We want a cabinet that hides a cat's litter tray and doubles as a side table, with an open shelf for supplies. It's for people in flats who have nowhere else to put the tray. Plan on 10,000 a year at about 60 dollars each to make, packed. It has to fit a space 900 wide, 600 deep with everything on it, and 750 high. Trays go up to 600 x 400 and 380 high, and must come out at the front in one piece. One end may stand against a wall, so the cat needs a way in from either side, at least 180 x 200. The supplies are up to 100 mm high.

The top and the litter floor each carry 80 lb (36 kg), the shelf 40 lb (18 kg). Whatever closes the front should open at a pull of 10 to 30 N, stay shut by itself, and survive someone leaning 50 N on it when it's wide open. People want to run an air purifier inside, so give them one grounded North American outlet (NEMA 5-15, 125 V, 15 A) that takes a 70 N push from a plug. The cabinet backs onto a wall, so the outlet can't stick out behind. The tray needs air and some light, and everything gets damp, dusty and wiped down.

We're a board-furniture shop. We have no room to put whole cabinets together, so the buyer does that at home with a screwdriver. Anything that needs its own mould or die has to be small. It ships in one carton, 900 x 600 inside, and I'd like the cabinet at 21 kg or less so that one person can carry it upstairs.

**Design reasoning**

The tray sets the inside and the carton sets the outside. A 600 x 400 tray, 380 high, has to come straight out at the front, while no single board may exceed 900 x 600. I settle on a carcase 800 wide, 508 deep and 670 high.

The height adds up from the ground: 73 to the floor's surface, 425 clear, 19 for a bar under the shelf, 15 of shelf, 123 of open shelf space and 15 of top. The inside is 768 wide. Each side wall has an entrance 220 x 250, its lower edge 102 above the floor so that scattered litter stays in, and a window 420 x 60 beside the open shelf.

**Board**

Plywood or solid wood would stand damp better, but 60 dollars points to painted MDF, which our saws, routers and spray line already suit. Thickness is a fight between load and mass. An 18 mm board adds about 4 kg. A 12 mm board halves the stiffness, and the 12 mm deep bore of a standard cam lock would go right through it. At 15 mm the bore leaves 3 mm. The top under 353 N, spread, sees 353 x 768 / 8 over 508 x 15² / 6, about 1.8 MPa, which is little for MDF.

The buyer needs joints that a screwdriver closes. Long screws through the faces would be cheapest, but their heads would show on the table top. I use 16 cams with 16 bolts, and 16 beech dowels to align the boards and carry shear. An apron with two feet and a rear rail 40 high support the floor. If the rail takes half the floor's load, it sees about 4 MPa and its two dowels about 90 N each.

**Getting the tray out**

Sliding doors uncover only half the front, 384 mm, so the tray stays in. A drop-down flap puts more than 400 mm of board between the owner and the tray. Two hinged doors, 381 x 437, clear the opening.

Each door is a frame of 40 x 15 bars with a 4 mm panel glued into a groove, which keeps it square. Cup hinges need a 35 mm bore, and that would run into the panel groove, which starts 30 mm from the door's edge. So each door turns on two 6 mm steel pins in nylon bushes, 25 mm in from the side wall. The lower bush's flange carries the door 3 mm above the floor. The upper pin slides on a spring, so the door can be hung after the carcase is built. A 2 mm hole through the shelf lets a nail push the pin down again.

The pin position decides the side gap. The door's short heel swings inward on a radius of about 23.9 mm, so the 2 mm gap shrinks to 1.1 mm and still clears the wall. Opening stops at about 142 degrees, when the door's rails meet the side's front edge. That leaves about 670 mm between the doors and costs no extra part, but the lever is harsh. A 50 N push 358 mm from the axis works against a stop 27 mm from it: 660 N at the stop and about 310 N on each pin. The stile has only 4.4 mm of MDF over the upper pin's hole.

One magnetic catch under the shelf serves both doors. A ferrite block lies between two steel plates in an ABS case, and a steel strike on each door bridges the plates' front edges. Slots in the case let the buyer set how far in the doors close.

**A loaded shelf above the doors**

The shelf's front edge hangs over the doors. Taking 2,700 MPa for MDF, 177 N spread over the bare board bends it 2.7 mm at once, and creep can double or treble that. The doors would jam. A 20 mm board would match the short-term stiffness I want, at 1.5 kg more, and would still creep. A steel tube, 19 x 1, weighs 0.35 kg and has an EI of 4.8 x 10⁸ N mm² against the shelf's 3.9 x 10⁸. It lies in blind holes in the sides, 160 mm behind the front. I expect about 2 mm of lasting sag, and leave 4 mm over the doors.

**Mains at the back, and a wall behind that**

A back in one piece, from the rear rail to the top, would be 776 x 625, too big for the carton. I split it at the shelf. The lower board sits well forward, its front face 26 mm inside the carcase's rear edges, so the outlet behind it ends 1 mm short of them. It is 6 mm thick because a plug pushes on it; 4 mm would give 3.4 times as much. The upper board only closes the shelf space, so 4 mm is enough. Their grooves are staggered, which leaves 10 mm of shelf at each instead of 5. Three 27 mm holes near the top of the lower board give air and some light.

The outlet comes as one bought unit with cord, plug and lock nut, so we do no wiring. Between the end of its thread and the cord there is 4.5 mm, room for the 4 mm nut to start square.

**Making it**

Boards are sawn, routed, bored, sealed and painted, cut-outs and edges included, because paint is the only barrier against damp. Inside corners are round for the cutter. The door bars share one grooved section. Bushes and catch case are injection moulded, handles die-cast in zinc, strikes and pole plates stamped. The longest tooled part is the handle at 120 mm. The tube is sawn and powder coated, and the pin springs are coiled from wire. Cams, bolts, dowels, pins, screws, magnet, outlet, ground-fault adapter and wall strap are bought.

We glue the doors, press in lower pins and bushes, and snap the catch together. The buyer fits handles, strikes, springs and upper pins to the doors, and bolts and dowels to the sides and top. Next, one side is laid down, floor, shelf, apron, rear rail and bar are stood on it, and their cams are turned. The lower back slides in, then the other side goes on and the back is screwed to the rear rail. With the carcase upright, the upper back slides down and the top closes it. Then come the outlet, the doors, with a screwdriver blade holding each upper pin down, and the catch. Last, the strap is screwed to the wall, the cabinet is pushed up to it, and the strap's free end is screwed to the side from within the open shelf.

**Check**

- Space: met. 800 wide, 670 high, and about 528 deep over the handles.
- Tray: met. About 670 wide between the open doors, and no less when a wall stops one just past 90 degrees; 425 high under the bar; 464 from door to back, which leaves just under 60 between tray and outlet for a plug.
- Entrances: met, 220 x 250 on both sides. Supplies: met, 123 high, and with board of 750 kg/m³ still about 111 at mid-span if the top creeps by 12 under a lasting load. A space 113 high would do for that board, but the lighter one that the mass calls for would leave only 97 of it.
- Loads on top, floor and shelf: met for strength, with about 1.8 MPa in the top, half that in the shelf and 4 in the rear rail, where ordinary MDF of this thickness breaks at 20 or more. The top bends about 5 mm under 36 kg, and I estimate 12 mm if the load stays for good. The brief sets no limit to sag, so its authors have still to say whether a plain 15 mm top will do.
- Pull of 10 to 30 N, and staying shut: to be tested. I estimate 24 N.
- 50 N on an open door: missed near its top, and elsewhere to be tested, the glued frame joints included. I estimate that the stile splits at 420 to 520 N a pin, so a push of 70 to 85 N at half height could break it, and less near the door's top. There the upper pin takes nearly all of 620 N. A stay from each door to the shelf must stop it just past 90 degrees, pulling 100 mm from the axis: about 180 N (50 x 358 / 100) instead of 660. Where the stay is anchored, and how it folds away as the door shuts, have still to be worked out.
- Outlet: rating met; the 70 N push is to be tested, with about 2 mm of give expected. At rest it ends 1 mm inside the rear edges, but that give would take it 1 mm past them, against the wall, so the lower back must sit at least 2 mm further forward. Where the 9 mm cord passes a side, it would hold the cabinet off the wall and be pinched, so each side has a notch 12 deep and 14 high at the foot of its rear edge.
- Air and light through vents and entrances: to be tested. Damp: to be tested. There are no gaskets. Spray or a wet cloth can reach the outlet's slots, so a plug-in ground-fault (GFCI) adapter must come in every carton, to go between the cord's plug and the wall socket; the usual GFCI plug is too big to pass the back's 46 mm hole.
- Carton: met, largest board 800 x 508. Screwdriver assembly: met for the cabinet itself, but the strap's wall plug needs a drilled hole, so the buyer needs a drill for that.
- Mass: missed. About 31 litres of MDF at 750 kg/m³ is 23.3 kg, and hardware brings it to about 24 kg. Board of 650 kg/m³ would bring it to just over 21. It must be about 580, for some 19 kg (31 x 0.58 + 1) before paint and added parts, and be weighed with both. Being less stiff, it lets the top creep by 16 or more (12 x 750 / 580), which leaves about 107 for the supplies. The top's sag, the bolts' grip and the stiles' strength at the pins must be worked out again.
- Cost and volume: not costed against the 60 dollars, nor is it worked out whether our shop can make 10,000 a year; both must be done before release. Painted MDF, one shared catch, pins instead of hinges and home assembly serve it; the ground-fault adapter works against it.

One more trade-off and one hazard remain. The 4 mm gap over the doors is wider than the 2 and 3 mm elsewhere. The cabinet also has to be tied to the wall: when it stands loose and empty, a child of about 16 kg hanging on the edge of a door open at 90 degrees can tip it (24 kg x 230 mm / 347 mm), and a lighter one can once it weighs 20 kg. So a perforated steel strap, 20 x 1.5, runs from a side's inner face through the upper back to the wall, 600 above the ground. Both ends of the cabinet are bored for it, and the buyer bends it by hand, further along if there is a skirting board. A child of 25 kg pulls it with about 50 N at rest ((25 x 347 - 24 x 230) x 9.8 / 600), or 70 N with a cabinet of 20 kg; its hold under a jerk is to be tested. A buyer who leaves it off keeps the risk, so the hazard stays open: we must ask those who wrote the brief whether a strap that takes a drill and can be left off is enough, and have no answer yet. The model that follows doesn't have the stays, the lighter board, the ground-fault adapter or the lower back's new place yet, and all four hold up its release.

design.py (build123d, millimetres) builds the pieces and their assembly, and ends with product, the parts list, where each made piece names the folder of its shop programs. Its other words: bodies: what moves as one, the first standing still; joins: how the copies of a body hold; joints: a tree, each at 0 in the pose drawn; holds_by: the pair that keeps a setting, or hand, or load; stops: copies that meet at the end of a range; springs: their two ends; cables: drawn only; order: each copy with the way it comes from, and how far; show: about six seconds of the product at work; carries: the load of its use; yearly: how many are made in a year; spec: the ratings, loads, sizes and flows of such a product.

FILE: design.py
from math import asin, atan2, degrees, hypot

from build123d import *


# Carcase
WIDTH, DEPTH, HEIGHT = 800, 508, 670
BOARD, EASE, OVERHANG = 15, 1, 1
FLOOR_Z, SHELF_Z, TOP_Z = 58, 517, HEIGHT - BOARD  # undersides
INNER = WIDTH - 2 * (BOARD + OVERHANG)
WINDOW_L, WINDOW_H, WINDOW_Z = 420, 60, 573
WINDOW_R = 6
ENTRY_W, ENTRY_H, ENTRY_Z, ENTRY_R, ENTRY_ROUND = 220, 250, 300, 50, 3  # cat entrances
APRON_Y = 2
FOOT_W, FOOT_SLANT, ARCH_H, ARCH_R = 48, 2, 26, 16
WAVE_X, WAVE_H, WAVE_R, DIP_H, DIP_R = 120, 22, 600, 7, 200
FLOOR_L = 482  # the room behind it takes the lower back, the outlet and its cord
REAR_RAIL_H, REAR_RAIL_Y = 40, FLOOR_L - BOARD
BAR_D, BAR_WALL, BAR_Y, BAR_HOLE, BAR_SEAT = 19, 1, 160, 19.5, 10  # steel tube that keeps the shelf off the doors
BAR_L, BAR_Z = INNER + 2 * BAR_SEAT - 1, SHELF_Z - BAR_D / 2

# Backs and door panels, and their grooves
PANEL, LOWER_BACK_T, GROOVE_D, PANEL_PLAY = 4, 6, 5, 0.8
LOWER_GROOVE, UPPER_GROOVE = LOWER_BACK_T + PANEL_PLAY, PANEL + PANEL_PLAY
LOWER_BACK_Y, UPPER_BACK_Y = FLOOR_L + LOWER_BACK_T / 2, DEPTH - 12  # their middles, staggered to leave the shelf strong
BACK_W = INNER + 2 * (GROOVE_D - PANEL_PLAY)
LOWER_BACK_Z, UPPER_BACK_Z = FLOOR_Z - 24, SHELF_Z + BOARD - GROOVE_D
LOWER_BACK_H = SHELF_Z + GROOVE_D - LOWER_BACK_Z  # the shelf rests on it
UPPER_BACK_H = TOP_Z + GROOVE_D - PANEL_PLAY - UPPER_BACK_Z
BACK_SCREWS, BACK_SCREW_PITCH, BACK_SCREW_Z, BACK_SCREW_HOLE, BACK_PILOT = 4, 200, FLOOR_Z - 12, 4, 2.5
VENT_D, VENT_PITCH, VENT_Z, VENTS = 27, 220, 429, 3
OUTLET_X, OUTLET_Z, OUTLET_D, OUTLET_FLANGE = -261, 245, 55, 3
OUTLET_INSERT, BLADE_PITCH, EARTH_OFFSET = 27, 12.7, 11.9  # NEMA 5-15
OUTLET_THREAD, OUTLET_HOLE, OUTLET_THREAD_L, OUTLET_L, NUT_H = 45, 46, 10.5, 25, 4
KEY_D, KEY_L, KEY_NOTCH, CAP_W, RELIEF_D, RELIEF_L, CORD_D = 4.5, 5, 5, 28, 11, 7, 9
CORD_Y = FLOOR_L + OUTLET_L - RELIEF_D / 2  # leaves the nut room between the thread's end and the cord
PLUG_AT, PLUG_W, PLUG_L = (-120, DEPTH + 150, 0), 24, 36
NOTCH_D, NOTCH_H, NOTCH_R = 12, 14, 5  # lets the cord out past either side

# Wall strap, which keeps the cabinet from tipping
STRAP_T, STRAP_W, STRAP_IN, STRAP_OUT, STRAP_PITCH, STRAP_HOLE = 1.5, 20, 40, 60, 10, 4.5
STRAP_Y, STRAP_Z, STRAP_WAY = DEPTH - 30, 600, 28  # its screw in the side, and its way through the upper back

# Cam joints: 15 mm cams, 24 mm bolts, 6 x 30 dowels
CAM_D, CAM_H, CAM_EDGE = 15, 12, 24
CAM_YS = (60, DEPTH - 60)
DOWEL_YS = (92, DEPTH - 92)
PLINTH_CAM_Z, PLINTH_DOWEL_Z = 32, 49  # in apron and rear rail
BOLT_D, BOLT_NECK, BOLT_HOLE, BOLT_THREAD, BOLT_THREAD_L = 6.5, 3.5, 7, 6, 11
BOLT_PILOT, PILOT_DEPTH = 5, 12
DOWEL_D, DOWEL_L, DOWEL_IN_FACE, DOWEL_IN_EDGE = 6, 30, 12, 19

# Doors
OPEN = 142
GAP, TOP_GAP, FRAME, DOOR_T = 2, 4, 40, 15  # the loaded shelf creeps about 2 into the top gap
PIVOT_IN, PIVOT_Y = 25, 10.5
BUSH_FLANGE_D, BUSH_FLANGE = 12, 3
BUSH_D, BUSH_L, BUSH_BORE, BUSH_HOLE, BUSH_HOLE_DEPTH = 9, 8, 6.4, 9, 9
RIBS, RIB_D, RIB_R, RIB_L = 8, 9.3, 0.6, 6.5  # on the bush; they bite into the board
PIN_D, PIN_L, PIN_HOLE, PIN_OUT = 6, 60, 5.9, 7  # the lower pin is pressed in
SLIDE_HOLE, SPRING_HOLE = 6.2, 5.2  # the upper pin slides on a spring, and stops flush on the step between them
SPRING_D, SPRING_WIRE, SPRING_COILS, SPRING_L, SPRING_FREE = 4.5, 0.4, 16, 25, 32
RELEASE_HOLE = 2  # through the shelf: a nail pushes the upper pin down to take the door off
PIN_LIFT = TOP_GAP + BUSH_HOLE_DEPTH
PIN_DEPTH, SPRING_DEPTH = PIN_L - PIN_OUT, PIN_L - PIN_LIFT + SPRING_L
TENON, FRAME_GROOVE = 10, 4.2
DOOR_W = (INNER - 3 * GAP) / 2
DOOR_Z = FLOOR_Z + BOARD + BUSH_FLANGE
DOOR_H = SHELF_Z - TOP_GAP - DOOR_Z
RAIL_L, SPRING_Z = DOOR_W - 2 * FRAME, DOOR_Z + DOOR_H - SPRING_DEPTH
PIVOT_X, HEEL = INNER / 2 - PIVOT_IN, PIVOT_IN - GAP
PIN_X = HEEL - FRAME / 2  # from the middle of the hinge stile
# Fully open, the door's rails lie against the side's front edge.
STOP = 180 - degrees(atan2(PIVOT_Y, PIVOT_IN + EASE) + asin(DOOR_T / 2 / hypot(PIVOT_Y, PIVOT_IN + EASE)))
HANDLE_PITCH, HANDLE_HOLE = 96, 4.5
HANDLE_L, HANDLE_W, HANDLE_T, POST_D, POST_H = 120, 11.5, 4.5, 8, 18
HANDLE_THREAD, THREAD_DEPTH, TAP_DRILL, TAP_DRILL_DEPTH, CORE_PIN = 4, 12, 3.3, 15, 3

# Magnetic catch
STRIP = 1.5
STRIKE_L, STRIKE_W, STRIKE_HOLE, STRIKE_SINK = 34, 13, 4.2, 6
STRIKE_X, STRIKE_Z = 1, DOOR_H / 2 - 7.5  # from the middle of the lock stile
PIP_D, PIP_PITCH = 2.5, 21  # two pips keep the strike from turning
PIP_H, PIP_SEAT, SCREW_PILOT, STRIKE_PILOT_DEPTH = 0.8, 2.7, 2, 9
POLE_W, POLE_OUT, MAGNET_T = 34, 1.5, 5
POLE_L, POLE_R, POLE_WINDOW, MAGNET_W, MAGNET_L = 15, 1, (10, 5), 32, 12
CASE_H, STACK_Z = 16.5, 10
CASE_WALL, CASE_FLANGE, CASE_L, STACK_PLAY, STACK_FLOAT = 2, 2.5, 64, 0.15, 0.3
CASE_PITCH, CASE_SLOT, BARB_W, BARB_L, BARB_H = 52, (8, 3.4), 8, 4, 0.9
POCKET_W, POCKET_L, POCKET_H = POLE_W + 0.8, POLE_L - POLE_OUT, MAGNET_T + 2 * STRIP + 2 * STACK_PLAY
CASE_W, CASE_D = POCKET_W + 2 * CASE_WALL + 0.7, POCKET_L + CASE_WALL + 0.5
BARB_Y = POLE_L / 2 - POLE_OUT + POLE_WINDOW[1] / 2 - STACK_FLOAT  # the barbs' locking face
CATCH_Y = PIVOT_Y + DOOR_T / 2 + STRIP + POLE_OUT  # the case's front

DRAFT, BORE_DRAFT, CAST_DRAFT = 1, 0.6, 3  # degrees

LEFT, RIGHT = -1, 1
HANDS = (LEFT, RIGHT)
ON_FLOOR = (Align.CENTER, Align.CENTER, Align.MIN)
HANGING = (Align.CENTER, Align.CENTER, Align.MAX)
FROM_FRONT = (Align.CENTER, Align.MIN, Align.MIN)
PLINTH_YS = (APRON_Y + BOARD / 2, REAR_RAIL_Y + BOARD / 2)


def joint(origin, into, cam_face):
    """A place on a seam: x runs into the board's edge, z out of the face that takes the cam."""
    return Plane(origin, x_dir=into, z_dir=cam_face).location


def deck_joints(ys, z=0):
    return [joint((h * INNER / 2, y, z + BOARD / 2), (-h, 0, 0), (0, 0, -1)) for h in HANDS for y in ys]


def plinth_joints(z, y=BOARD / 2, cam_face=1):
    return [joint((h * INNER / 2, y, z), (-h, 0, 0), (0, cam_face, 0)) for h in HANDS]


def top_joints(ys, hand, x=0):
    return [joint((x + hand * BOARD / 2, y, TOP_Z), (0, 0, -1), (-hand, 0, 0)) for y in ys]


def bore_joints(cams, dowels):
    """Cam bores in the face, and bolt and dowel holes in the edge."""
    with Locations(*[place * Pos(CAM_EDGE, 0, BOARD / 2) for place in cams]):
        Hole(CAM_D / 2, CAM_H)
    with Locations(*[place * Rot(0, -90, 0) for place in cams]):
        Hole(BOLT_HOLE / 2, CAM_EDGE)
    with Locations(*[place * Rot(0, -90, 0) for place in dowels]):
        Hole(DOWEL_D / 2, DOWEL_IN_EDGE)


def make_top():
    with BuildPart() as top:
        Box(WIDTH, DEPTH, BOARD, align=FROM_FRONT)
        chamfer(top.edges().filter_by(Plane.XY), EASE)
        with BuildSketch():
            with Locations((0, UPPER_BACK_Y)):
                SlotCenterToCenter(BACK_W, UPPER_GROOVE)
        extrude(amount=GROOVE_D, mode=Mode.SUBTRACT)
        with Locations(*[(h * (INNER + BOARD) / 2, y) for h in HANDS for y in CAM_YS]):
            Hole(BOLT_PILOT / 2, PILOT_DEPTH)
        with Locations(*[(h * (INNER + BOARD) / 2, y) for h in HANDS for y in DOWEL_YS]):
            Hole(DOWEL_D / 2, DOWEL_IN_FACE)
    return top.part


def side_opening(length, height, radius, z):
    with BuildSketch(Plane.YZ) as opening:
        with Locations((DEPTH / 2, z)):
            RectangleRounded(length, height, radius)
    return opening.sketch.face()


def side_window():
    return side_opening(WINDOW_L, WINDOW_H, WINDOW_R, WINDOW_Z)


def side_entry():
    return side_opening(ENTRY_W, ENTRY_H, ENTRY_R, ENTRY_Z)


def make_side(hand):
    """The inner face lies at x = 0."""
    decks = (FLOOR_Z + BOARD / 2, SHELF_Z + BOARD / 2)
    with BuildPart() as side:
        with Locations((hand * BOARD / 2, 0, 0)):
            Box(BOARD, DEPTH, TOP_Z, align=FROM_FRONT)
        chamfer(side.edges().filter_by(Axis.Z), EASE)
        extrude(side_window(), BOARD, both=True, mode=Mode.SUBTRACT)
        chamfer(side.edges(Select.LAST).filter_by(Plane.YZ), EASE)
        extrude(side_entry(), BOARD, both=True, mode=Mode.SUBTRACT)
        fillet(side.edges(Select.LAST).filter_by(Plane.YZ), ENTRY_ROUND)
        with BuildSketch(Plane.YZ):
            with Locations((DEPTH, 0)):  # a quarter of it cuts the cord's notch
                RectangleRounded(2 * NOTCH_D, 2 * NOTCH_H, NOTCH_R)
        extrude(amount=BOARD, both=True, mode=Mode.SUBTRACT)
        with BuildSketch(Plane.YZ):
            SlotCenterPoint((UPPER_BACK_Y, TOP_Z), (UPPER_BACK_Y, UPPER_BACK_Z), UPPER_GROOVE)
            with Locations((LOWER_BACK_Y, LOWER_BACK_Z + LOWER_BACK_H / 2)):
                SlotCenterToCenter(LOWER_BACK_H, LOWER_GROOVE, rotation=90)
        extrude(amount=hand * GROOVE_D, mode=Mode.SUBTRACT)
        with Locations(Plane.YZ):
            with Locations(*[(y, z) for y in CAM_YS for z in decks], *[(y, PLINTH_CAM_Z) for y in PLINTH_YS]):
                Hole(BOLT_PILOT / 2, PILOT_DEPTH)
            with Locations(*[(y, z) for y in DOWEL_YS for z in decks], *[(y, PLINTH_DOWEL_Z) for y in PLINTH_YS]):
                Hole(DOWEL_D / 2, DOWEL_IN_FACE)
            with Locations((BAR_Y, BAR_Z)):
                Hole(BAR_HOLE / 2, BAR_SEAT)
            with Locations((STRAP_Y, STRAP_Z)):
                Hole(BACK_PILOT / 2, PILOT_DEPTH)
        bore_joints(top_joints(CAM_YS, hand), top_joints(DOWEL_YS, hand))
    return side.part


def make_left_side():
    return make_side(LEFT)


def make_right_side():
    return make_side(RIGHT)


def deck(depth, pivot_face):
    """What floor and shelf share; the face that takes the bushes is given by its z."""
    with BuildPart() as board:
        Box(INNER, depth, BOARD, align=FROM_FRONT)
        chamfer(board.edges().filter_by(Axis.X).group_by(Axis.Y)[0], EASE)
        with Locations(*[(h * PIVOT_X, PIVOT_Y, pivot_face) for h in HANDS]):
            Hole(BUSH_HOLE / 2, BUSH_HOLE_DEPTH)
        bore_joints(deck_joints(CAM_YS), deck_joints(DOWEL_YS))
    return board.part


def make_floor():
    return deck(FLOOR_L, BOARD)


def make_shelf():
    with BuildPart() as shelf:
        add(deck(DEPTH, 0))
        for y, z, width in ((LOWER_BACK_Y, 0, LOWER_GROOVE), (UPPER_BACK_Y, BOARD, UPPER_GROOVE)):
            with Locations((0, y, z)):
                Box(INNER, width, 2 * GROOVE_D, mode=Mode.SUBTRACT)
        with Locations(*[(h * CASE_PITCH / 2, CATCH_Y + CASE_D / 2) for h in HANDS]):
            Hole(SCREW_PILOT / 2, PILOT_DEPTH)
        with Locations(*[(h * PIVOT_X, PIVOT_Y, BOARD) for h in HANDS]):
            Hole(RELEASE_HOLE / 2)
    return shelf.part


def make_shelf_bar():
    with BuildPart() as bar:
        with BuildSketch(Plane.YZ):
            Circle(BAR_D / 2)
            Circle(BAR_D / 2 - BAR_WALL, mode=Mode.SUBTRACT)
        extrude(amount=BAR_L / 2, both=True)
    return bar.part


def apron_arch():
    """The apron's lower edge between its feet."""
    foot = INNER / 2 - FOOT_W
    half = [(foot, 0), (foot - FOOT_SLANT, ARCH_H), (WAVE_X, WAVE_H)]
    with BuildSketch(Plane.XZ) as arch:
        Polygon(*half, (0, DIP_H), *[(-x, z) for x, z in reversed(half)], align=None)
        for height, radius in ((ARCH_H, ARCH_R), (WAVE_H, WAVE_R), (DIP_H, DIP_R)):
            fillet([v for v in arch.vertices() if abs(v.Y - height) < 0.001], radius)
    return arch.sketch.face()


def make_apron():
    with BuildPart() as apron:
        Box(INNER, BOARD, FLOOR_Z, align=FROM_FRONT)
        extrude(apron_arch(), BOARD, dir=(0, 1, 0), mode=Mode.SUBTRACT)
        bore_joints(plinth_joints(PLINTH_CAM_Z), plinth_joints(PLINTH_DOWEL_Z))
    return apron.part


def make_rear_rail():
    with BuildPart() as rail:
        with Locations((0, 0, FLOOR_Z - REAR_RAIL_H)):
            Box(INNER, BOARD, REAR_RAIL_H, align=FROM_FRONT)
        with Locations(Plane.XZ), Locations((0, BACK_SCREW_Z)), GridLocations(BACK_SCREW_PITCH, 0, BACK_SCREWS, 1):
            Hole(BACK_PILOT / 2, PILOT_DEPTH)
        bore_joints(plinth_joints(PLINTH_CAM_Z), plinth_joints(PLINTH_DOWEL_Z))
    return rail.part


def make_lower_back():
    with BuildPart() as back:
        Box(BACK_W, LOWER_BACK_T, LOWER_BACK_H, align=ON_FLOOR)
        with Locations(Plane.XZ.offset(LOWER_BACK_T / 2)):
            with Locations((0, VENT_Z - LOWER_BACK_Z)), GridLocations(VENT_PITCH, 0, VENTS, 1):
                Hole(VENT_D / 2)
            with Locations((0, BACK_SCREW_Z - LOWER_BACK_Z)), GridLocations(BACK_SCREW_PITCH, 0, BACK_SCREWS, 1):
                Hole(BACK_SCREW_HOLE / 2)
            with Locations((OUTLET_X, OUTLET_Z - LOWER_BACK_Z)):
                Hole(OUTLET_HOLE / 2)
                with Locations((0, OUTLET_HOLE / 2)):  # takes the outlet's key
                    Hole(KEY_NOTCH / 2)
    return back.part


def make_upper_back():
    with BuildPart() as back:
        Box(BACK_W, PANEL, UPPER_BACK_H, align=ON_FLOOR)
        with Locations(Plane.XZ.offset(PANEL / 2)):
            with Locations(*[(h * INNER / 2, STRAP_Z - UPPER_BACK_Z) for h in HANDS]):
                Hole(STRAP_WAY / 2)
    return back.part


def frame_section():
    """What stiles and rails share; the groove opens toward +x."""
    with BuildSketch() as section:
        Rectangle(FRAME, DOOR_T)
        chamfer(section.vertices(), EASE)
        with Locations((FRAME / 2, 0)):
            Rectangle(2 * TENON, FRAME_GROOVE, mode=Mode.SUBTRACT)
    return section.sketch.face()


def make_hinge_stile():
    with BuildPart() as bar:
        extrude(frame_section(), DOOR_H / 2, both=True)
        with Locations((PIN_X, 0, -DOOR_H / 2)):
            Hole(PIN_HOLE / 2, PIN_DEPTH)
        with Locations((PIN_X, 0, DOOR_H / 2)):
            Hole(SLIDE_HOLE / 2, PIN_L)
            Hole(SPRING_HOLE / 2, SPRING_DEPTH)
    return bar.part


def make_lock_stile(hand):
    """The right door is the left one turned over, so its strike sits at the other end."""
    with BuildPart() as bar:
        extrude(Rot(0, 0, 180) * frame_section(), DOOR_H / 2, both=True)
        with Locations(Plane.XZ.offset(-DOOR_T / 2)):
            with GridLocations(0, HANDLE_PITCH, 1, 2):
                Hole(HANDLE_HOLE / 2)
            with Locations((STRIKE_X, -hand * STRIKE_Z)):
                Hole(SCREW_PILOT / 2, STRIKE_PILOT_DEPTH)
                with GridLocations(PIP_PITCH, 0, 2, 1):
                    Hole(PIP_SEAT / 2, STRIP)
    return bar.part


def make_left_lock_stile():
    return make_lock_stile(LEFT)


def make_right_lock_stile():
    return make_lock_stile(RIGHT)


def make_door_rail():
    with BuildPart() as rail:
        extrude(Rot(0, -90, 0) * frame_section(), RAIL_L / 2, both=True)
        with Locations((0, 0, -TENON / 2)):
            Box(RAIL_L + 2 * TENON - PANEL_PLAY, PANEL, FRAME - TENON)
    return rail.part


def make_door_panel():
    with BuildPart() as panel:
        Box(RAIL_L + 2 * TENON - PANEL_PLAY, PANEL, DOOR_H - 2 * (FRAME - TENON) - PANEL_PLAY)
    return panel.part


def make_pivot_bush():
    """The flange seats on z = 0; the drafted shank leads in, and the straight ribs grip."""
    with BuildPart() as bush:
        Cone(BUSH_D / 2, BUSH_D / 2 - 0.08, BUSH_L, align=ON_FLOOR)
        chamfer(bush.edges().sort_by(Axis.Z)[-1], 0.4)
        with PolarLocations(RIB_D / 2 - RIB_R, RIBS, 180 / RIBS):
            Cylinder(RIB_R, RIB_L, align=ON_FLOOR)
        Cylinder(BUSH_FLANGE_D / 2, BUSH_FLANGE, align=HANGING)
        with BuildSketch(Plane.XY.offset(BUSH_L)):
            Circle(BUSH_BORE / 2)
        extrude(amount=-BUSH_L - BUSH_FLANGE, taper=-BORE_DRAFT, mode=Mode.SUBTRACT)
    return bush.part


def make_pivot_spring():
    with BuildPart() as spring:
        Cylinder(SPRING_D / 2, SPRING_L, align=ON_FLOOR)
        Hole(SPRING_D / 2 - SPRING_WIRE)
    return spring.part


def handle_casting():
    """The cored posts stand on z = 0."""
    with BuildPart() as casting:
        with BuildSketch(Plane.XY.offset(POST_H)):
            SlotOverall(HANDLE_L, HANDLE_W)
        extrude(amount=HANDLE_T, taper=CAST_DRAFT)
        fillet(casting.edges().group_by(Axis.Z)[-1], HANDLE_T / 2)
        with GridLocations(HANDLE_PITCH, 0, 2, 1):
            Cone(POST_D / 2, POST_D / 2 + 0.5, POST_H, align=ON_FLOOR)
            Cone(CORE_PIN / 2, CORE_PIN / 2 - 0.4, POST_H, align=ON_FLOOR, mode=Mode.SUBTRACT)
        fillet(casting.faces().filter_by(Plane.XY).sort_by(SortBy.AREA)[-1].inner_wires().edges(), 0.8)
    return casting.part


def make_handle():
    with BuildPart() as handle:
        add(handle_casting())
        with GridLocations(HANDLE_PITCH, 0, 2, 1):
            Hole(HANDLE_THREAD / 2, THREAD_DEPTH)
            Hole(TAP_DRILL / 2, TAP_DRILL_DEPTH)
    return handle.part


def make_strike():
    with BuildPart() as strike:
        with BuildSketch():
            SlotOverall(STRIKE_L, STRIKE_W)
        extrude(amount=STRIP)
        with Locations((0, 0, STRIP)):
            CounterSinkHole(STRIKE_HOLE / 2, STRIKE_SINK / 2, counter_sink_angle=90)
            with GridLocations(PIP_PITCH, 0, 2, 1):
                Hole(PIP_D / 2, PIP_H)
        with GridLocations(PIP_PITCH, 0, 2, 1):
            Cylinder(PIP_D / 2, PIP_H, align=HANGING)
    return strike.part


def make_pole_plate():
    with BuildPart() as plate:
        with BuildSketch():
            RectangleRounded(POLE_W, POLE_L, POLE_R)
            RectangleRounded(*POLE_WINDOW, POLE_R, mode=Mode.SUBTRACT)
        extrude(amount=STRIP)
    return plate.part

def catch_pocket():
    """A track for each pole plate with the magnet between them, drafted toward its open front."""
    with BuildPart() as pocket:
        with BuildSketch(Plane.XZ.offset(-POCKET_L)):
            with Locations((0, STACK_Z)):
                Rectangle(MAGNET_W + 0.6, MAGNET_T)
                with GridLocations(0, MAGNET_T + STRIP, 1, 2):
                    RectangleRounded(POCKET_W, STRIP + 2 * STACK_PLAY, 0.5)
        extrude(amount=POCKET_L, taper=-BORE_DRAFT)
    return pocket.part


def catch_reliefs():
    """Two openings behind the barbs, which leave the wide walls as springy bridges."""
    with BuildPart() as reliefs:
        with BuildSketch(Plane.XY.offset(STACK_Z + POCKET_H / 2 - BARB_H)):
            with Locations((0, (BARB_Y + POCKET_L) / 2)):
                RectangleRounded(MAGNET_W, POCKET_L - BARB_Y, CASE_WALL / 2)
        extrude(amount=2 * CASE_WALL)
        mirror(about=Plane.XY.offset(STACK_Z))
    return reliefs.part


def make_catch_case():
    """z = 0 lies against the shelf; a barb on each wide wall snaps into a pole plate's window."""
    wall = POCKET_H / 2
    with BuildPart() as case:
        with BuildSketch(Plane.XZ) as section:
            Rectangle(CASE_L, CASE_FLANGE, align=(Align.CENTER, Align.MIN))
            Trapezoid(CASE_W, CASE_H, 90 - DRAFT, align=(Align.CENTER, Align.MIN))
            fillet([v for v in section.vertices() if v.Y > 0 and abs(v.X) < CASE_L / 2], CASE_WALL / 2)
        extrude(amount=-CASE_D)
        with BuildSketch(), Locations((0, CASE_D / 2)):
            RectangleRounded(CASE_L, CASE_D, 3)
            with GridLocations(CASE_PITCH, 0, 2, 1):
                SlotOverall(*CASE_SLOT, rotation=90, mode=Mode.SUBTRACT)
        extrude(amount=CASE_H, taper=DRAFT, mode=Mode.INTERSECT)
        with BuildSketch():
            RectangleRounded(POCKET_W, 2 * (CASE_D - CASE_WALL), CASE_WALL / 2)
        extrude(amount=STACK_Z - wall - CASE_WALL, taper=2 * DRAFT, mode=Mode.SUBTRACT)
        add(catch_pocket(), mode=Mode.SUBTRACT)
        with BuildSketch(Plane.YZ), Locations((BARB_Y, STACK_Z)):
            for s in (-1, 1):
                root, tip = s * (wall + 0.2), s * (wall - BARB_H)
                Polygon(*[(0, tip), (0, root), (-BARB_L, root), (-0.5, tip)][::s], align=None)
        extrude(amount=BARB_W / 2, both=True)
        add(catch_reliefs(), mode=Mode.SUBTRACT)
    return case.part


# Bought parts


def make_magnet():
    with BuildPart() as magnet:
        Box(MAGNET_W, MAGNET_L, MAGNET_T)
    return magnet.part

def make_cam():
    """Locked: the bolt's head lies in the socket at the origin, and its neck leaves toward -x."""
    with BuildPart() as cam:
        with Locations((0, 0, BOARD / 2 - CAM_H)):
            Cylinder(CAM_D / 2 - 0.1, CAM_H, align=ON_FLOOR)
        with Locations((0, 0, BOARD / 2)):
            Box(7, 1.2, 4, mode=Mode.SUBTRACT)
            Box(1.2, 7, 4, mode=Mode.SUBTRACT)
        Sphere(BOLT_D / 2, mode=Mode.SUBTRACT)
        with Locations((0, 0, BOLT_D / 2 + 0.2)):
            Box(CAM_D, BOLT_D + 0.4, CAM_H, align=(Align.MIN, Align.CENTER, Align.MAX), mode=Mode.SUBTRACT)
        with Locations((0, CAM_D / 2 - BOLT_NECK / 2 - 0.1)):
            Box(CAM_D, CAM_D, BOLT_NECK + 0.2, mode=Mode.SUBTRACT)
    return cam.part


def make_cam_bolt():
    """The shoulder lies at x = 0."""
    with BuildPart() as bolt:
        with BuildSketch():
            with Locations((CAM_EDGE, 0)):
                Circle(BOLT_D / 2)
                Rectangle(BOLT_D, BOLT_D, align=(Align.MIN, Align.CENTER), mode=Mode.SUBTRACT)
            Rectangle(CAM_EDGE, BOLT_NECK, align=(Align.MIN, Align.CENTER))
            Rectangle(CAM_EDGE - CAM_D / 2 - 1, BOLT_D, align=(Align.MIN, Align.CENTER))
            Rectangle(BOLT_THREAD_L, BOLT_THREAD, align=(Align.MAX, Align.CENTER))
            split(bisect_by=Plane.ZX)
        revolve(axis=Axis.X)
    return bolt.part


def make_dowel():
    with BuildPart() as dowel:
        with Locations((DOWEL_IN_EDGE - DOWEL_L / 2, 0, 0)):
            Cylinder(DOWEL_D / 2, DOWEL_L, rotation=(0, 90, 0))
        chamfer(dowel.edges().filter_by(GeomType.CIRCLE), 0.8)
    return dowel.part


def make_pivot_pin():
    with BuildPart() as pin:
        Cylinder(PIN_D / 2, PIN_L, align=ON_FLOOR)
        chamfer(pin.edges().filter_by(GeomType.CIRCLE), 0.6)
    return pin.part


def screw(d, length, head_d, head_h, point=0, sunk=False):
    """A cross-recessed screw with a pan head over z = 0, or a countersunk one under it."""
    with BuildPart() as part:
        with BuildSketch(Plane.XZ):
            head = [(d / 2, -head_h), (head_d / 2, 0), (0, 0)] if sunk else [
                (d / 2, 0), (head_d / 2, 0), (head_d / 2, head_h / 2), (0.3 * head_d, head_h), (0, head_h)]
            tip = [(0.2, -length), (d / 2, point - length)] if point else [(d / 2, -length)]
            Polygon((0, -length), *tip, *head, align=None)
        revolve(axis=Axis.Z)
        with Locations((0, 0, 0 if sunk else head_h)):
            Box(d, d / 5, head_h, mode=Mode.SUBTRACT)
            Box(d / 5, d, head_h, mode=Mode.SUBTRACT)
    return part.part


def make_outlet():
    """NEMA 5-15R face, earth uppermost; the flange bears on z = 0."""
    with BuildPart() as outlet:
        Cylinder(OUTLET_D / 2, OUTLET_FLANGE, align=ON_FLOOR)
        fillet(outlet.edges().sort_by(Axis.Z)[-1], 2)
        Cylinder(OUTLET_THREAD / 2, OUTLET_THREAD_L, align=HANGING)
        with Locations((0, OUTLET_HOLE / 2)):  # a key against turning
            Cylinder(KEY_D / 2, KEY_L, align=HANGING)
        with BuildSketch():  # the rear cap
            RectangleRounded(CAP_W, CAP_W, 4)
        extrude(amount=-OUTLET_L)
        with BuildSketch(Plane.XZ.offset(CAP_W / 2)), Locations((0, FLOOR_L - CORD_Y)):  # the strain relief points down
            Circle(RELIEF_D / 2)
        extrude(amount=RELIEF_L)
        with BuildSketch(Plane.XY.offset(OUTLET_FLANGE)):
            RectangleRounded(OUTLET_INSERT + 1, OUTLET_INSERT + 1, 1.5)
            RectangleRounded(OUTLET_INSERT - 1, OUTLET_INSERT - 1, 0.5, mode=Mode.SUBTRACT)
        extrude(amount=-2, mode=Mode.SUBTRACT)
        with BuildSketch(Plane.XY.offset(OUTLET_FLANGE)):
            with Locations((0, EARTH_OFFSET / 2)):
                Circle(2.6)
                Rectangle(5.2, 2.6, align=(Align.CENTER, Align.MAX))
            for hand, slot in ((LEFT, 7.2), (RIGHT, 8.7)):  # live, neutral
                with Locations((hand * BLADE_PITCH / 2, -EARTH_OFFSET / 2)):
                    Rectangle(2.2, slot)
        extrude(amount=-22, mode=Mode.SUBTRACT)
    return outlet.part


def make_outlet_nut():
    with BuildPart() as nut:
        with BuildSketch():
            RegularPolygon(OUTLET_D / 2, 8, major_radius=False)
            Circle(OUTLET_THREAD / 2, mode=Mode.SUBTRACT)
        extrude(amount=-NUT_H)
    return nut.part


def make_wall_strap():
    """Bent to run along the right side's inner face at x = 0, and then along the wall at y = 0."""
    with BuildPart() as strap:
        Box(STRAP_T, STRAP_IN, STRAP_W, align=(Align.MAX, Align.MAX, Align.CENTER))
        Box(STRAP_OUT, STRAP_T, STRAP_W, align=(Align.MAX, Align.MAX, Align.CENTER))
        with Locations(Plane.YZ), Locations((-STRAP_IN / 2, 0)), GridLocations(STRAP_PITCH, 0, 3, 1):
            Hole(STRAP_HOLE / 2)
        with Locations(Plane.XZ), Locations((-STRAP_OUT / 2, 0)), GridLocations(STRAP_PITCH, 0, 5, 1):
            Hole(STRAP_HOLE / 2)
    return strap.part


def make_plug():
    """NEMA 5-15P, lying on the ground with its cord end at the origin."""
    with BuildPart() as plug:
        Box(PLUG_W, PLUG_L, PLUG_W, align=FROM_FRONT)
        fillet(plug.edges().filter_by(Axis.Y), 6)
        with BuildSketch(Plane.XZ.offset(-PLUG_L)):
            with Locations((0, (PLUG_W + EARTH_OFFSET) / 2)):
                Circle(2.4)
        extrude(amount=-20)
        with BuildSketch(Plane.XZ.offset(-PLUG_L)):
            with Locations((0, (PLUG_W - EARTH_OFFSET) / 2)), GridLocations(BLADE_PITCH, 0, 2, 1):
                Rectangle(1.5, 6.3)
        extrude(amount=-17)
    return plug.part


def door(hand):
    """A door's place: on the pivot at half height, x toward the free edge, y toward the inner face."""
    return Pos(hand * PIVOT_X, PIVOT_Y, DOOR_Z + DOOR_H / 2) * Rot(0, 0, hand * OPEN) * Rot(0, 90 + hand * 90, 0)


def carcase_joints(ys, plinth_z):
    """Floor (1-4), shelf (5-8), apron (9, 10), rear rail (11, 12), top (13-16); left before right."""
    return [*deck_joints(ys, FLOOR_Z), *deck_joints(ys, SHELF_Z),
            *plinth_joints(plinth_z, PLINTH_YS[0]), *plinth_joints(plinth_z, PLINTH_YS[1], -1),
            *[place for h in HANDS for place in top_joints(ys, h, h * INNER / 2)]]


bolt_places, dowel_places = carcase_joints(CAM_YS, PLINTH_CAM_Z), carcase_joints(DOWEL_YS, PLINTH_DOWEL_Z)
cam_places = [place * Pos(CAM_EDGE, 0, 0) for place in bolt_places]

if __name__ == "__main__":
    hinge_stile, rail, panel, bush = make_hinge_stile(), make_door_rail(), make_door_panel(), make_pivot_bush()
    handle, strike, pole = make_handle(), make_strike(), make_pole_plate()
    cam, bolt, dowel, pin, spring = make_cam(), make_cam_bolt(), make_dowel(), make_pivot_pin(), make_pivot_spring()
    handle_screw, strike_screw = screw(4, 25, 8, 3.1), screw(3, 10, 6, 1.5, 3.6, True)
    catch_screw, back_screw = screw(2.9, 13, 5.5, 2.4, 2.3), screw(3.5, 16, 6.6, 2.9, 2.8)
    strap_screw = screw(3.5, 13, 6.6, 2.9, 2.8)
    over = (Rot(0, 0, 0), Rot(180, 0, 0))
    upright = {h: door(h) * over[h == RIGHT] for h in HANDS}
    middle = {h: door(h) * Pos(DOOR_W / 2 - HEEL, 0, 0) for h in HANDS}
    lock = {h: door(h) * Pos(DOOR_W - HEEL - FRAME / 2, 0, 0) for h in HANDS}
    inside = Pos(0, DOOR_T / 2, 0) * Rot(-90, 0, 0)
    strikes = [lock[h] * Pos(STRIKE_X, 0, -h * STRIKE_Z) * inside for h in HANDS]
    catch = Pos(0, CATCH_Y, SHELF_Z) * Rot(0, 180, 0)
    stack = catch * Pos(0, POLE_L / 2 - POLE_OUT, STACK_Z)
    outlet = Pos(OUTLET_X, FLOOR_L, OUTLET_Z) * Rot(90, 0, 0)
    behind = Pos(0, FLOOR_L + LOWER_BACK_T, BACK_SCREW_Z) * Rot(-90, 0, 0)
    assembly = Compound(children=[
        Pos(0, 0, FLOOR_Z) * make_floor(),  # Floor-1
        Pos(0, 0, SHELF_Z) * make_shelf(),  # Shelf-1
        Pos(0, 0, TOP_Z) * make_top(),  # Top-1
        Pos(-INNER / 2, 0, 0) * make_left_side(),  # Left side-1
        Pos(INNER / 2, 0, 0) * make_right_side(),  # Right side-1
        Pos(0, APRON_Y, 0) * make_apron(),  # Apron-1
        Pos(0, FLOOR_L, 0) * Rot(0, 0, 180) * make_rear_rail(),  # Rear rail-1
        Pos(0, BAR_Y, BAR_Z) * make_shelf_bar(),  # Shelf bar-1
        Pos(0, LOWER_BACK_Y, LOWER_BACK_Z) * make_lower_back(),  # Lower back-1
        Pos(0, UPPER_BACK_Y, UPPER_BACK_Z) * make_upper_back(),  # Upper back-1
        *[behind * place * back_screw for place in GridLocations(BACK_SCREW_PITCH, 0, BACK_SCREWS, 1)],  # Back screw
        *[place * cam for place in cam_places],  # Cam
        *[place * bolt for place in bolt_places],  # Cam bolt
        *[place * dowel for place in dowel_places],  # Dowel
        *[Pos(h * PIVOT_X, PIVOT_Y, FLOOR_Z + BOARD) * Rot(180, 0, 0) * bush for h in HANDS],  # Pivot bush
        *[Pos(h * PIVOT_X, PIVOT_Y, SHELF_Z) * bush for h in HANDS],  # Pivot bush
        *[upright[h] * Pos(-PIN_X, 0, 0) * hinge_stile for h in HANDS],  # Hinge stile
        lock[LEFT] * make_left_lock_stile(),  # Left lock stile-1
        lock[RIGHT] * make_right_lock_stile(),  # Right lock stile-1
        *[middle[h] * turn * Pos(0, 0, (FRAME - DOOR_H) / 2) * rail for h in HANDS for turn in over],  # Door rail
        *[middle[h] * panel for h in HANDS],  # Door panel
        *[Pos(h * PIVOT_X, PIVOT_Y, z) * pin for h in HANDS for z in (DOOR_Z - PIN_OUT, SPRING_Z + SPRING_L)],  # Pivot pin
        *[Pos(h * PIVOT_X, PIVOT_Y, SPRING_Z) * spring for h in HANDS],  # Pivot spring
        *[lock[h] * Pos(0, -DOOR_T / 2, 0) * Rot(90, 0, 90) * handle for h in HANDS],  # Handle
        *[lock[h] * Pos(0, 0, end * HANDLE_PITCH / 2) * inside * handle_screw for h in HANDS for end in (-1, 1)],  # Handle screw
        *[place * strike for place in strikes],  # Strike
        *[place * Pos(0, 0, STRIP) * strike_screw for place in strikes],  # Strike screw
        catch * make_catch_case(),  # Catch case-1
        *[stack * turn * Pos(0, 0, MAGNET_T / 2) * pole for turn in over],  # Pole plate
        stack * Pos(0, (POLE_L - MAGNET_L) / 2, 0) * make_magnet(),  # Magnet-1
        *[catch * Pos(h * CASE_PITCH / 2, CASE_D / 2, CASE_FLANGE) * catch_screw for h in HANDS],  # Catch screw
        outlet * make_outlet(),  # Outlet-1
        outlet * Pos(0, 0, -LOWER_BACK_T) * make_outlet_nut(),  # Outlet nut-1
        Pos(PLUG_AT) * make_plug(),  # Plug-1
        Pos(INNER / 2, DEPTH, STRAP_Z) * make_wall_strap(),  # Wall strap-1
        Pos(INNER / 2 - STRAP_T, STRAP_Y, STRAP_Z) * Rot(0, -90, 0) * strap_screw,  # Strap screw-1
    ])


def copies(name, *numbers):
    return [f"{name}-{n}" for n in numbers]


def made(names, material, finish):
    return {name: {"folder": name.lower().replace(" ", "_"), "material": material, "finish": finish} for name in names}


def thread(male, d, pitch, start, end):
    return [{"male": male, "d": d, "pitch": pitch, "from": start, "to": end}]


def put(names, way, travel):
    return {"put": names, "from": list(way), "travel": travel}


def door_way(hand, x, y, z):
    return tuple((door(hand) * Pos(x, y, z)).position - door(hand).position)


def door_copies(n, side):
    return [f"Hinge stile-{n}", f"{side} lock stile-1", f"Door panel-{n}", f"Handle-{n}", f"Strike-{n}", f"Strike screw-{n}",
            f"Pivot pin-{2 * n - 1}", f"Pivot spring-{n}", *[c for name in ("Door rail", "Handle screw") for c in copies(name, 2 * n - 1, 2 * n)]]


def door_group(n, side, hand):
    a, b = 2 * n - 1, 2 * n
    return {"group": f"{side} door", "steps": [
        {"put": [f"Hinge stile-{n}"]},
        put([f"Door panel-{n}"], door_way(hand, 1, 0, 0), 20),
        put([f"Door rail-{a}"], door_way(hand, 0, 0, -1), 50),
        put([f"Door rail-{b}"], door_way(hand, 0, 0, 1), 50),
        put([f"{side} lock stile-1"], door_way(hand, 1, 0, 0), 20),
        put([f"Pivot pin-{a}"], (0, 0, -1), PIN_L),
        put([f"Pivot spring-{n}"], (0, 0, 1), SPRING_DEPTH + 5),
        put([f"Pivot pin-{b}"], (0, 0, 1), PIN_L),
        put([f"Handle-{n}"], door_way(hand, 0, -1, 0), 20),
        put([*copies("Handle screw", a, b), f"Strike-{n}"], door_way(hand, 0, 1, 0), 35),
        put([f"Strike screw-{n}"], door_way(hand, 0, 1, 0), 20)]}


def hang(side, hand):
    """The door is leant forward into the lower bush, and swung upright while a blade holds its upper pin down."""
    return {"put": [f"@{side} door"], "path": [[0, -1, 2 * PIN_OUT], [0, -80, 0]],
            "turn": {"at": [hand * PIVOT_X, PIVOT_Y - BUSH_FLANGE_D / 2, DOOR_Z - PIN_OUT / 2], "axis": [1, 0, 0], "angle": 4.3}}


def fitted(board, numbers, way):
    return {"group": board, "steps": [{"put": [f"{board}-1"]}, put(copies("Cam bolt", *numbers) + copies("Dowel", *numbers), way, 20)]}


def lock_cam(n):
    cam = Plane(cam_places[n - 1])
    way_out = [(-cam.origin.X / 2, 0, 0), (0, -DEPTH, 0)]
    return {"put": [f"Cam-{n}"], "path": [tuple(cam.z_dir * 35), *(way_out if 5 <= n <= 8 else [])],
            "turn": {"at": tuple(cam.origin), "axis": tuple(cam.z_dir), "angle": 180}}


DOORS = ((1, "Left", LEFT), (2, "Right", RIGHT))
BOARDS = ("Floor", "Shelf", "Top", "Left side", "Right side", "Apron", "Rear rail", "Lower back", "Upper back",
          "Hinge stile", "Left lock stile", "Right lock stile", "Door rail", "Door panel")
# Outlet, nut, cord and plug are sold as one unit, which the wall circuit's breaker protects.
OUTLET_UNIT = "keyed panel outlet NEMA 5-15R 125 V 15 A with side-entry strain relief and earthed SJT 14/3 cord"

product = {
    "name": "Litter box cabinet with open shelf and outlet",
    "yearly": 10000,
    "pieces": {
        **made(BOARDS, "MDF", "#37302d paint"),
        **made(["Shelf bar"], "mild steel S235", "black paint"),
        **made(["Pivot spring"], "stainless steel 304", "stainless steel"),
        **made(["Pivot bush"], "PA6", "white plastic"),
        **made(["Handle"], "zinc", "nickel"),
        **made(["Strike", "Pole plate"], "steel DC01", "zinc steel"),
        **made(["Catch case"], "ABS", "#26211f plastic"),
        "Magnet": {"bought": "ferrite block magnet 32 x 12 x 5", "material": "ferrite", "grams": 10,
                   "finish": "dark grey plastic"},
        "Cam": {"bought": "furniture cam lock 15 x 12", "material": "zinc", "finish": "zinc steel"},
        "Cam bolt": {"bought": "furniture cam bolt 24, self-cutting 6 x 11", "material": "steel", "finish": "zinc steel",
                     "threads": thread(True, BOLT_THREAD, -2, [0, 0, 0], [-BOLT_THREAD_L, 0, 0])},
        "Dowel": {"bought": "fluted beech dowel 6 x 30", "material": "beech", "finish": "beech"},
        "Pivot pin": {"bought": "ISO2338 6x60", "finish": "zinc steel"},
        "Handle screw": {"bought": "ISO7045 M4x25"},
        "Back screw": {"bought": "TAPPING 3.5x16"},
        "Strike screw": {"bought": "WOOD 3x10"},
        "Catch screw": {"bought": "TAPPING 2.9x13", "finish": "blackened steel"},
        "Wall strap": {"bought": "perforated steel strap 20 x 1.5 with wall screw and plug", "material": "steel", "finish": "zinc steel"},
        "Strap screw": {"bought": "TAPPING 3.5x13"},
        "Outlet": {"bought": OUTLET_UNIT, "material": "PC V0", "finish": "black plastic", "grams": 45,
                   "threads": thread(True, OUTLET_THREAD, 1.5, [0, 0, -KEY_L], [0, 0, -OUTLET_THREAD_L])},
        "Outlet nut": {"bought": "lock nut M45 x 1.5 of the panel outlet", "material": "PC V0", "finish": "black plastic",
                       "threads": thread(False, OUTLET_THREAD, 1.5, [0, 0, 0], [0, 0, -NUT_H])},
        "Plug": {"bought": "moulded plug NEMA 5-15P 125 V 15 A on the panel outlet's cord", "material": "PVC", "finish": "black plastic", "grams": 30},
    },
    "bodies": {"carcase": ["Floor-1"], **{f"{side} door".lower(): door_copies(n, side) for n, side, _ in DOORS},
               **{f"{side} pin".lower(): [f"Pivot pin-{2 * n}"] for n, side, _ in DOORS}},
    "joins": [
        *[[f"Pivot bush-{n}", board, "press"] for n, board in enumerate(("Floor-1", "Floor-1", "Shelf-1", "Shelf-1"), 1)],
        *[[f"Pivot pin-{2 * n - 1}", f"Hinge stile-{n}", "press"] for n, _, _ in DOORS],
        *[[rail, bar, "glue"] for n, side, _ in DOORS for rail in copies("Door rail", 2 * n - 1, 2 * n)
          for bar in (f"Hinge stile-{n}", f"{side} lock stile-1", f"Door panel-{n}")],
        *[[f"Door panel-{n}", bar, "glue"] for n, side, _ in DOORS for bar in (f"Hinge stile-{n}", f"{side} lock stile-1")],
        *[[plate, other, how] for plate in copies("Pole plate", 1, 2) for other, how in (("Catch case-1", "snap"), ("Magnet-1", "magnet"))],
    ],
    "joints": [
        *[{"name": f"{side} door".lower(), "type": "hinge", "on": "carcase", "moves": f"{side} door".lower(),
           "at": [hand * PIVOT_X, PIVOT_Y, DOOR_Z], "axis": [0, 0, -hand], "range": [OPEN - STOP, OPEN],
           "holds_by": [f"Strike-{n}", "Pole plate-1"]}  # by magnet, about 24 N, and only when shut
          for n, side, hand in DOORS],
        *[{"name": f"{side} pin".lower(), "type": "slide", "on": f"{side} door".lower(), "moves": f"{side} pin".lower(),
           "at": [hand * PIVOT_X, PIVOT_Y, SPRING_Z + SPRING_L], "axis": [0, 0, -1], "range": [0, PIN_LIFT]} for _, side, hand in DOORS],
    ],
    "stops": [{"joint": f"{side} {part}".lower(), "at": at, "between": pair} for n, side, _ in DOORS for part, at, pair in (
        ("door", OPEN, [f"Strike-{n}", "Pole plate-1"]), ("door", OPEN - STOP, [f"Door rail-{2 * n}", f"{side} side-1"]),
        ("pin", 0, [f"Pivot pin-{2 * n}", "Shelf-1"]), ("pin", PIN_LIFT, [f"Pivot pin-{2 * n}", f"Hinge stile-{n}"]))],
    "springs": [{"copy": f"Pivot spring-{n}", "from": [f"{side} door".lower(), [hand * PIVOT_X, PIVOT_Y, SPRING_Z]],
                 "to": [f"{side} pin".lower(), [hand * PIVOT_X, PIVOT_Y, SPRING_Z + SPRING_L]]} for n, side, hand in DOORS],
    "cables": [{"d": CORD_D, "finish": "black plastic", "through": [  # the PVC cord is 1.8 m long
        ["carcase", [OUTLET_X, CORD_Y, OUTLET_Z - CAP_W / 2 - RELIEF_L], [0, 0, -1]],
        ["carcase", [OUTLET_X, CORD_Y, 70], [0, 0, -1]],
        ["carcase", [OUTLET_X + 70, CORD_Y, CORD_D / 2 + 1], [1, 0, 0]],
        ["carcase", [*PLUG_AT[:2], PLUG_W / 2], [0, 1, 0]]]}],

    "order": [
        *[door_group(*d) for d in DOORS],
        {"group": "catch", "steps": [{"put": ["Catch case-1"]}, put(copies("Pole plate", 1, 2), (0, -1, 0), 20),
                                     put(["Magnet-1"], (0, -1, 0), 20)]},
        *[{"group": board, "steps": [{"put": [f"{board}-1"]}, put(copies("Pivot bush", n, n + 1), (0, 0, way), 15)]}
          for board, n, way in (("Floor", 1, 1), ("Shelf", 3, -1))],
        fitted("Left side", (1, 2, 5, 6, 9, 11), (1, 0, 0)),
        fitted("Right side", (3, 4, 7, 8, 10, 12), (-1, 0, 0)),
        fitted("Top", (13, 14, 15, 16), (0, 0, -1)),
        {"put": ["@Left side"]},  # it lies on its outer face, and the boards are stood on it and locked one by one
        put(["@Floor"], (1, 0, 0), 40),
        *[lock_cam(n) for n in (1, 2)],
        put(["@Shelf"], (1, 0, 0), 40),
        *[lock_cam(n) for n in (5, 6)],
        put(["Apron-1", "Rear rail-1", "Shelf bar-1"], (1, 0, 0), 40),
        *[lock_cam(n) for n in (9, 11)],
        put(["Lower back-1"], (1, 0, 0), WIDTH),
        put(["@Right side"], (1, 0, 0), 40),
        *[lock_cam(n) for n in (3, 4, 7, 8, 10, 12)],
        put(copies("Back screw", *range(1, BACK_SCREWS + 1)), (0, 1, 0), 40),  # the carcase is now stood on its feet
        put(["Upper back-1"], (0, 0, 1), 140),
        put(["@Top"], (0, 0, 1), 40),
        *[lock_cam(n) for n in (13, 14, 15, 16)],
        put(["Outlet-1"], (0, -1, 0), DEPTH + OUTLET_L),
        put(["Outlet nut-1"], (0, 1, 0), 45),  # it comes up the cord and is swung over the cap
        *[hang(side, hand) for _, side, hand in DOORS],
        put(["@catch"], (0, -1, 0), 60),
        {"put": copies("Catch screw", 1, 2), "path": [[0, 0, -40], [0, -DEPTH, 0]]},
        put(["Plug-1"], (0, 1, 0), 30),
        put(["Wall strap-1"], (0, 1, 0), 60),  # it's on the wall by now, and the cabinet is pushed up to it
        {"put": ["Strap screw-1"], "path": [[-40, 0, 0], [0, -DEPTH, 0]]},
    ],
    "show": [{"move": {"left door": OPEN}, "seconds": 1.5}, {"move": {"right door": OPEN}, "seconds": 1.5},
             {"move": {"left door": 0, "right door": 0}, "seconds": 3}],
    "carries": [{"on": ["Top-1"], "newtons": 353}, {"on": ["Shelf-1"], "newtons": 177}, {"on": ["Floor-1"], "newtons": 353}],
    "spec": {"size": [None, None, HEIGHT], "grams": 21000, "volts": 125,
             "loads": [{"on": "Outlet-1", "newtons": 70, "way": [0, 1, 0], "at": [OUTLET_X, FLOOR_L - OUTLET_FLANGE, OUTLET_Z]},
                       {"joint": "left door", "newtons": 50}]},
}
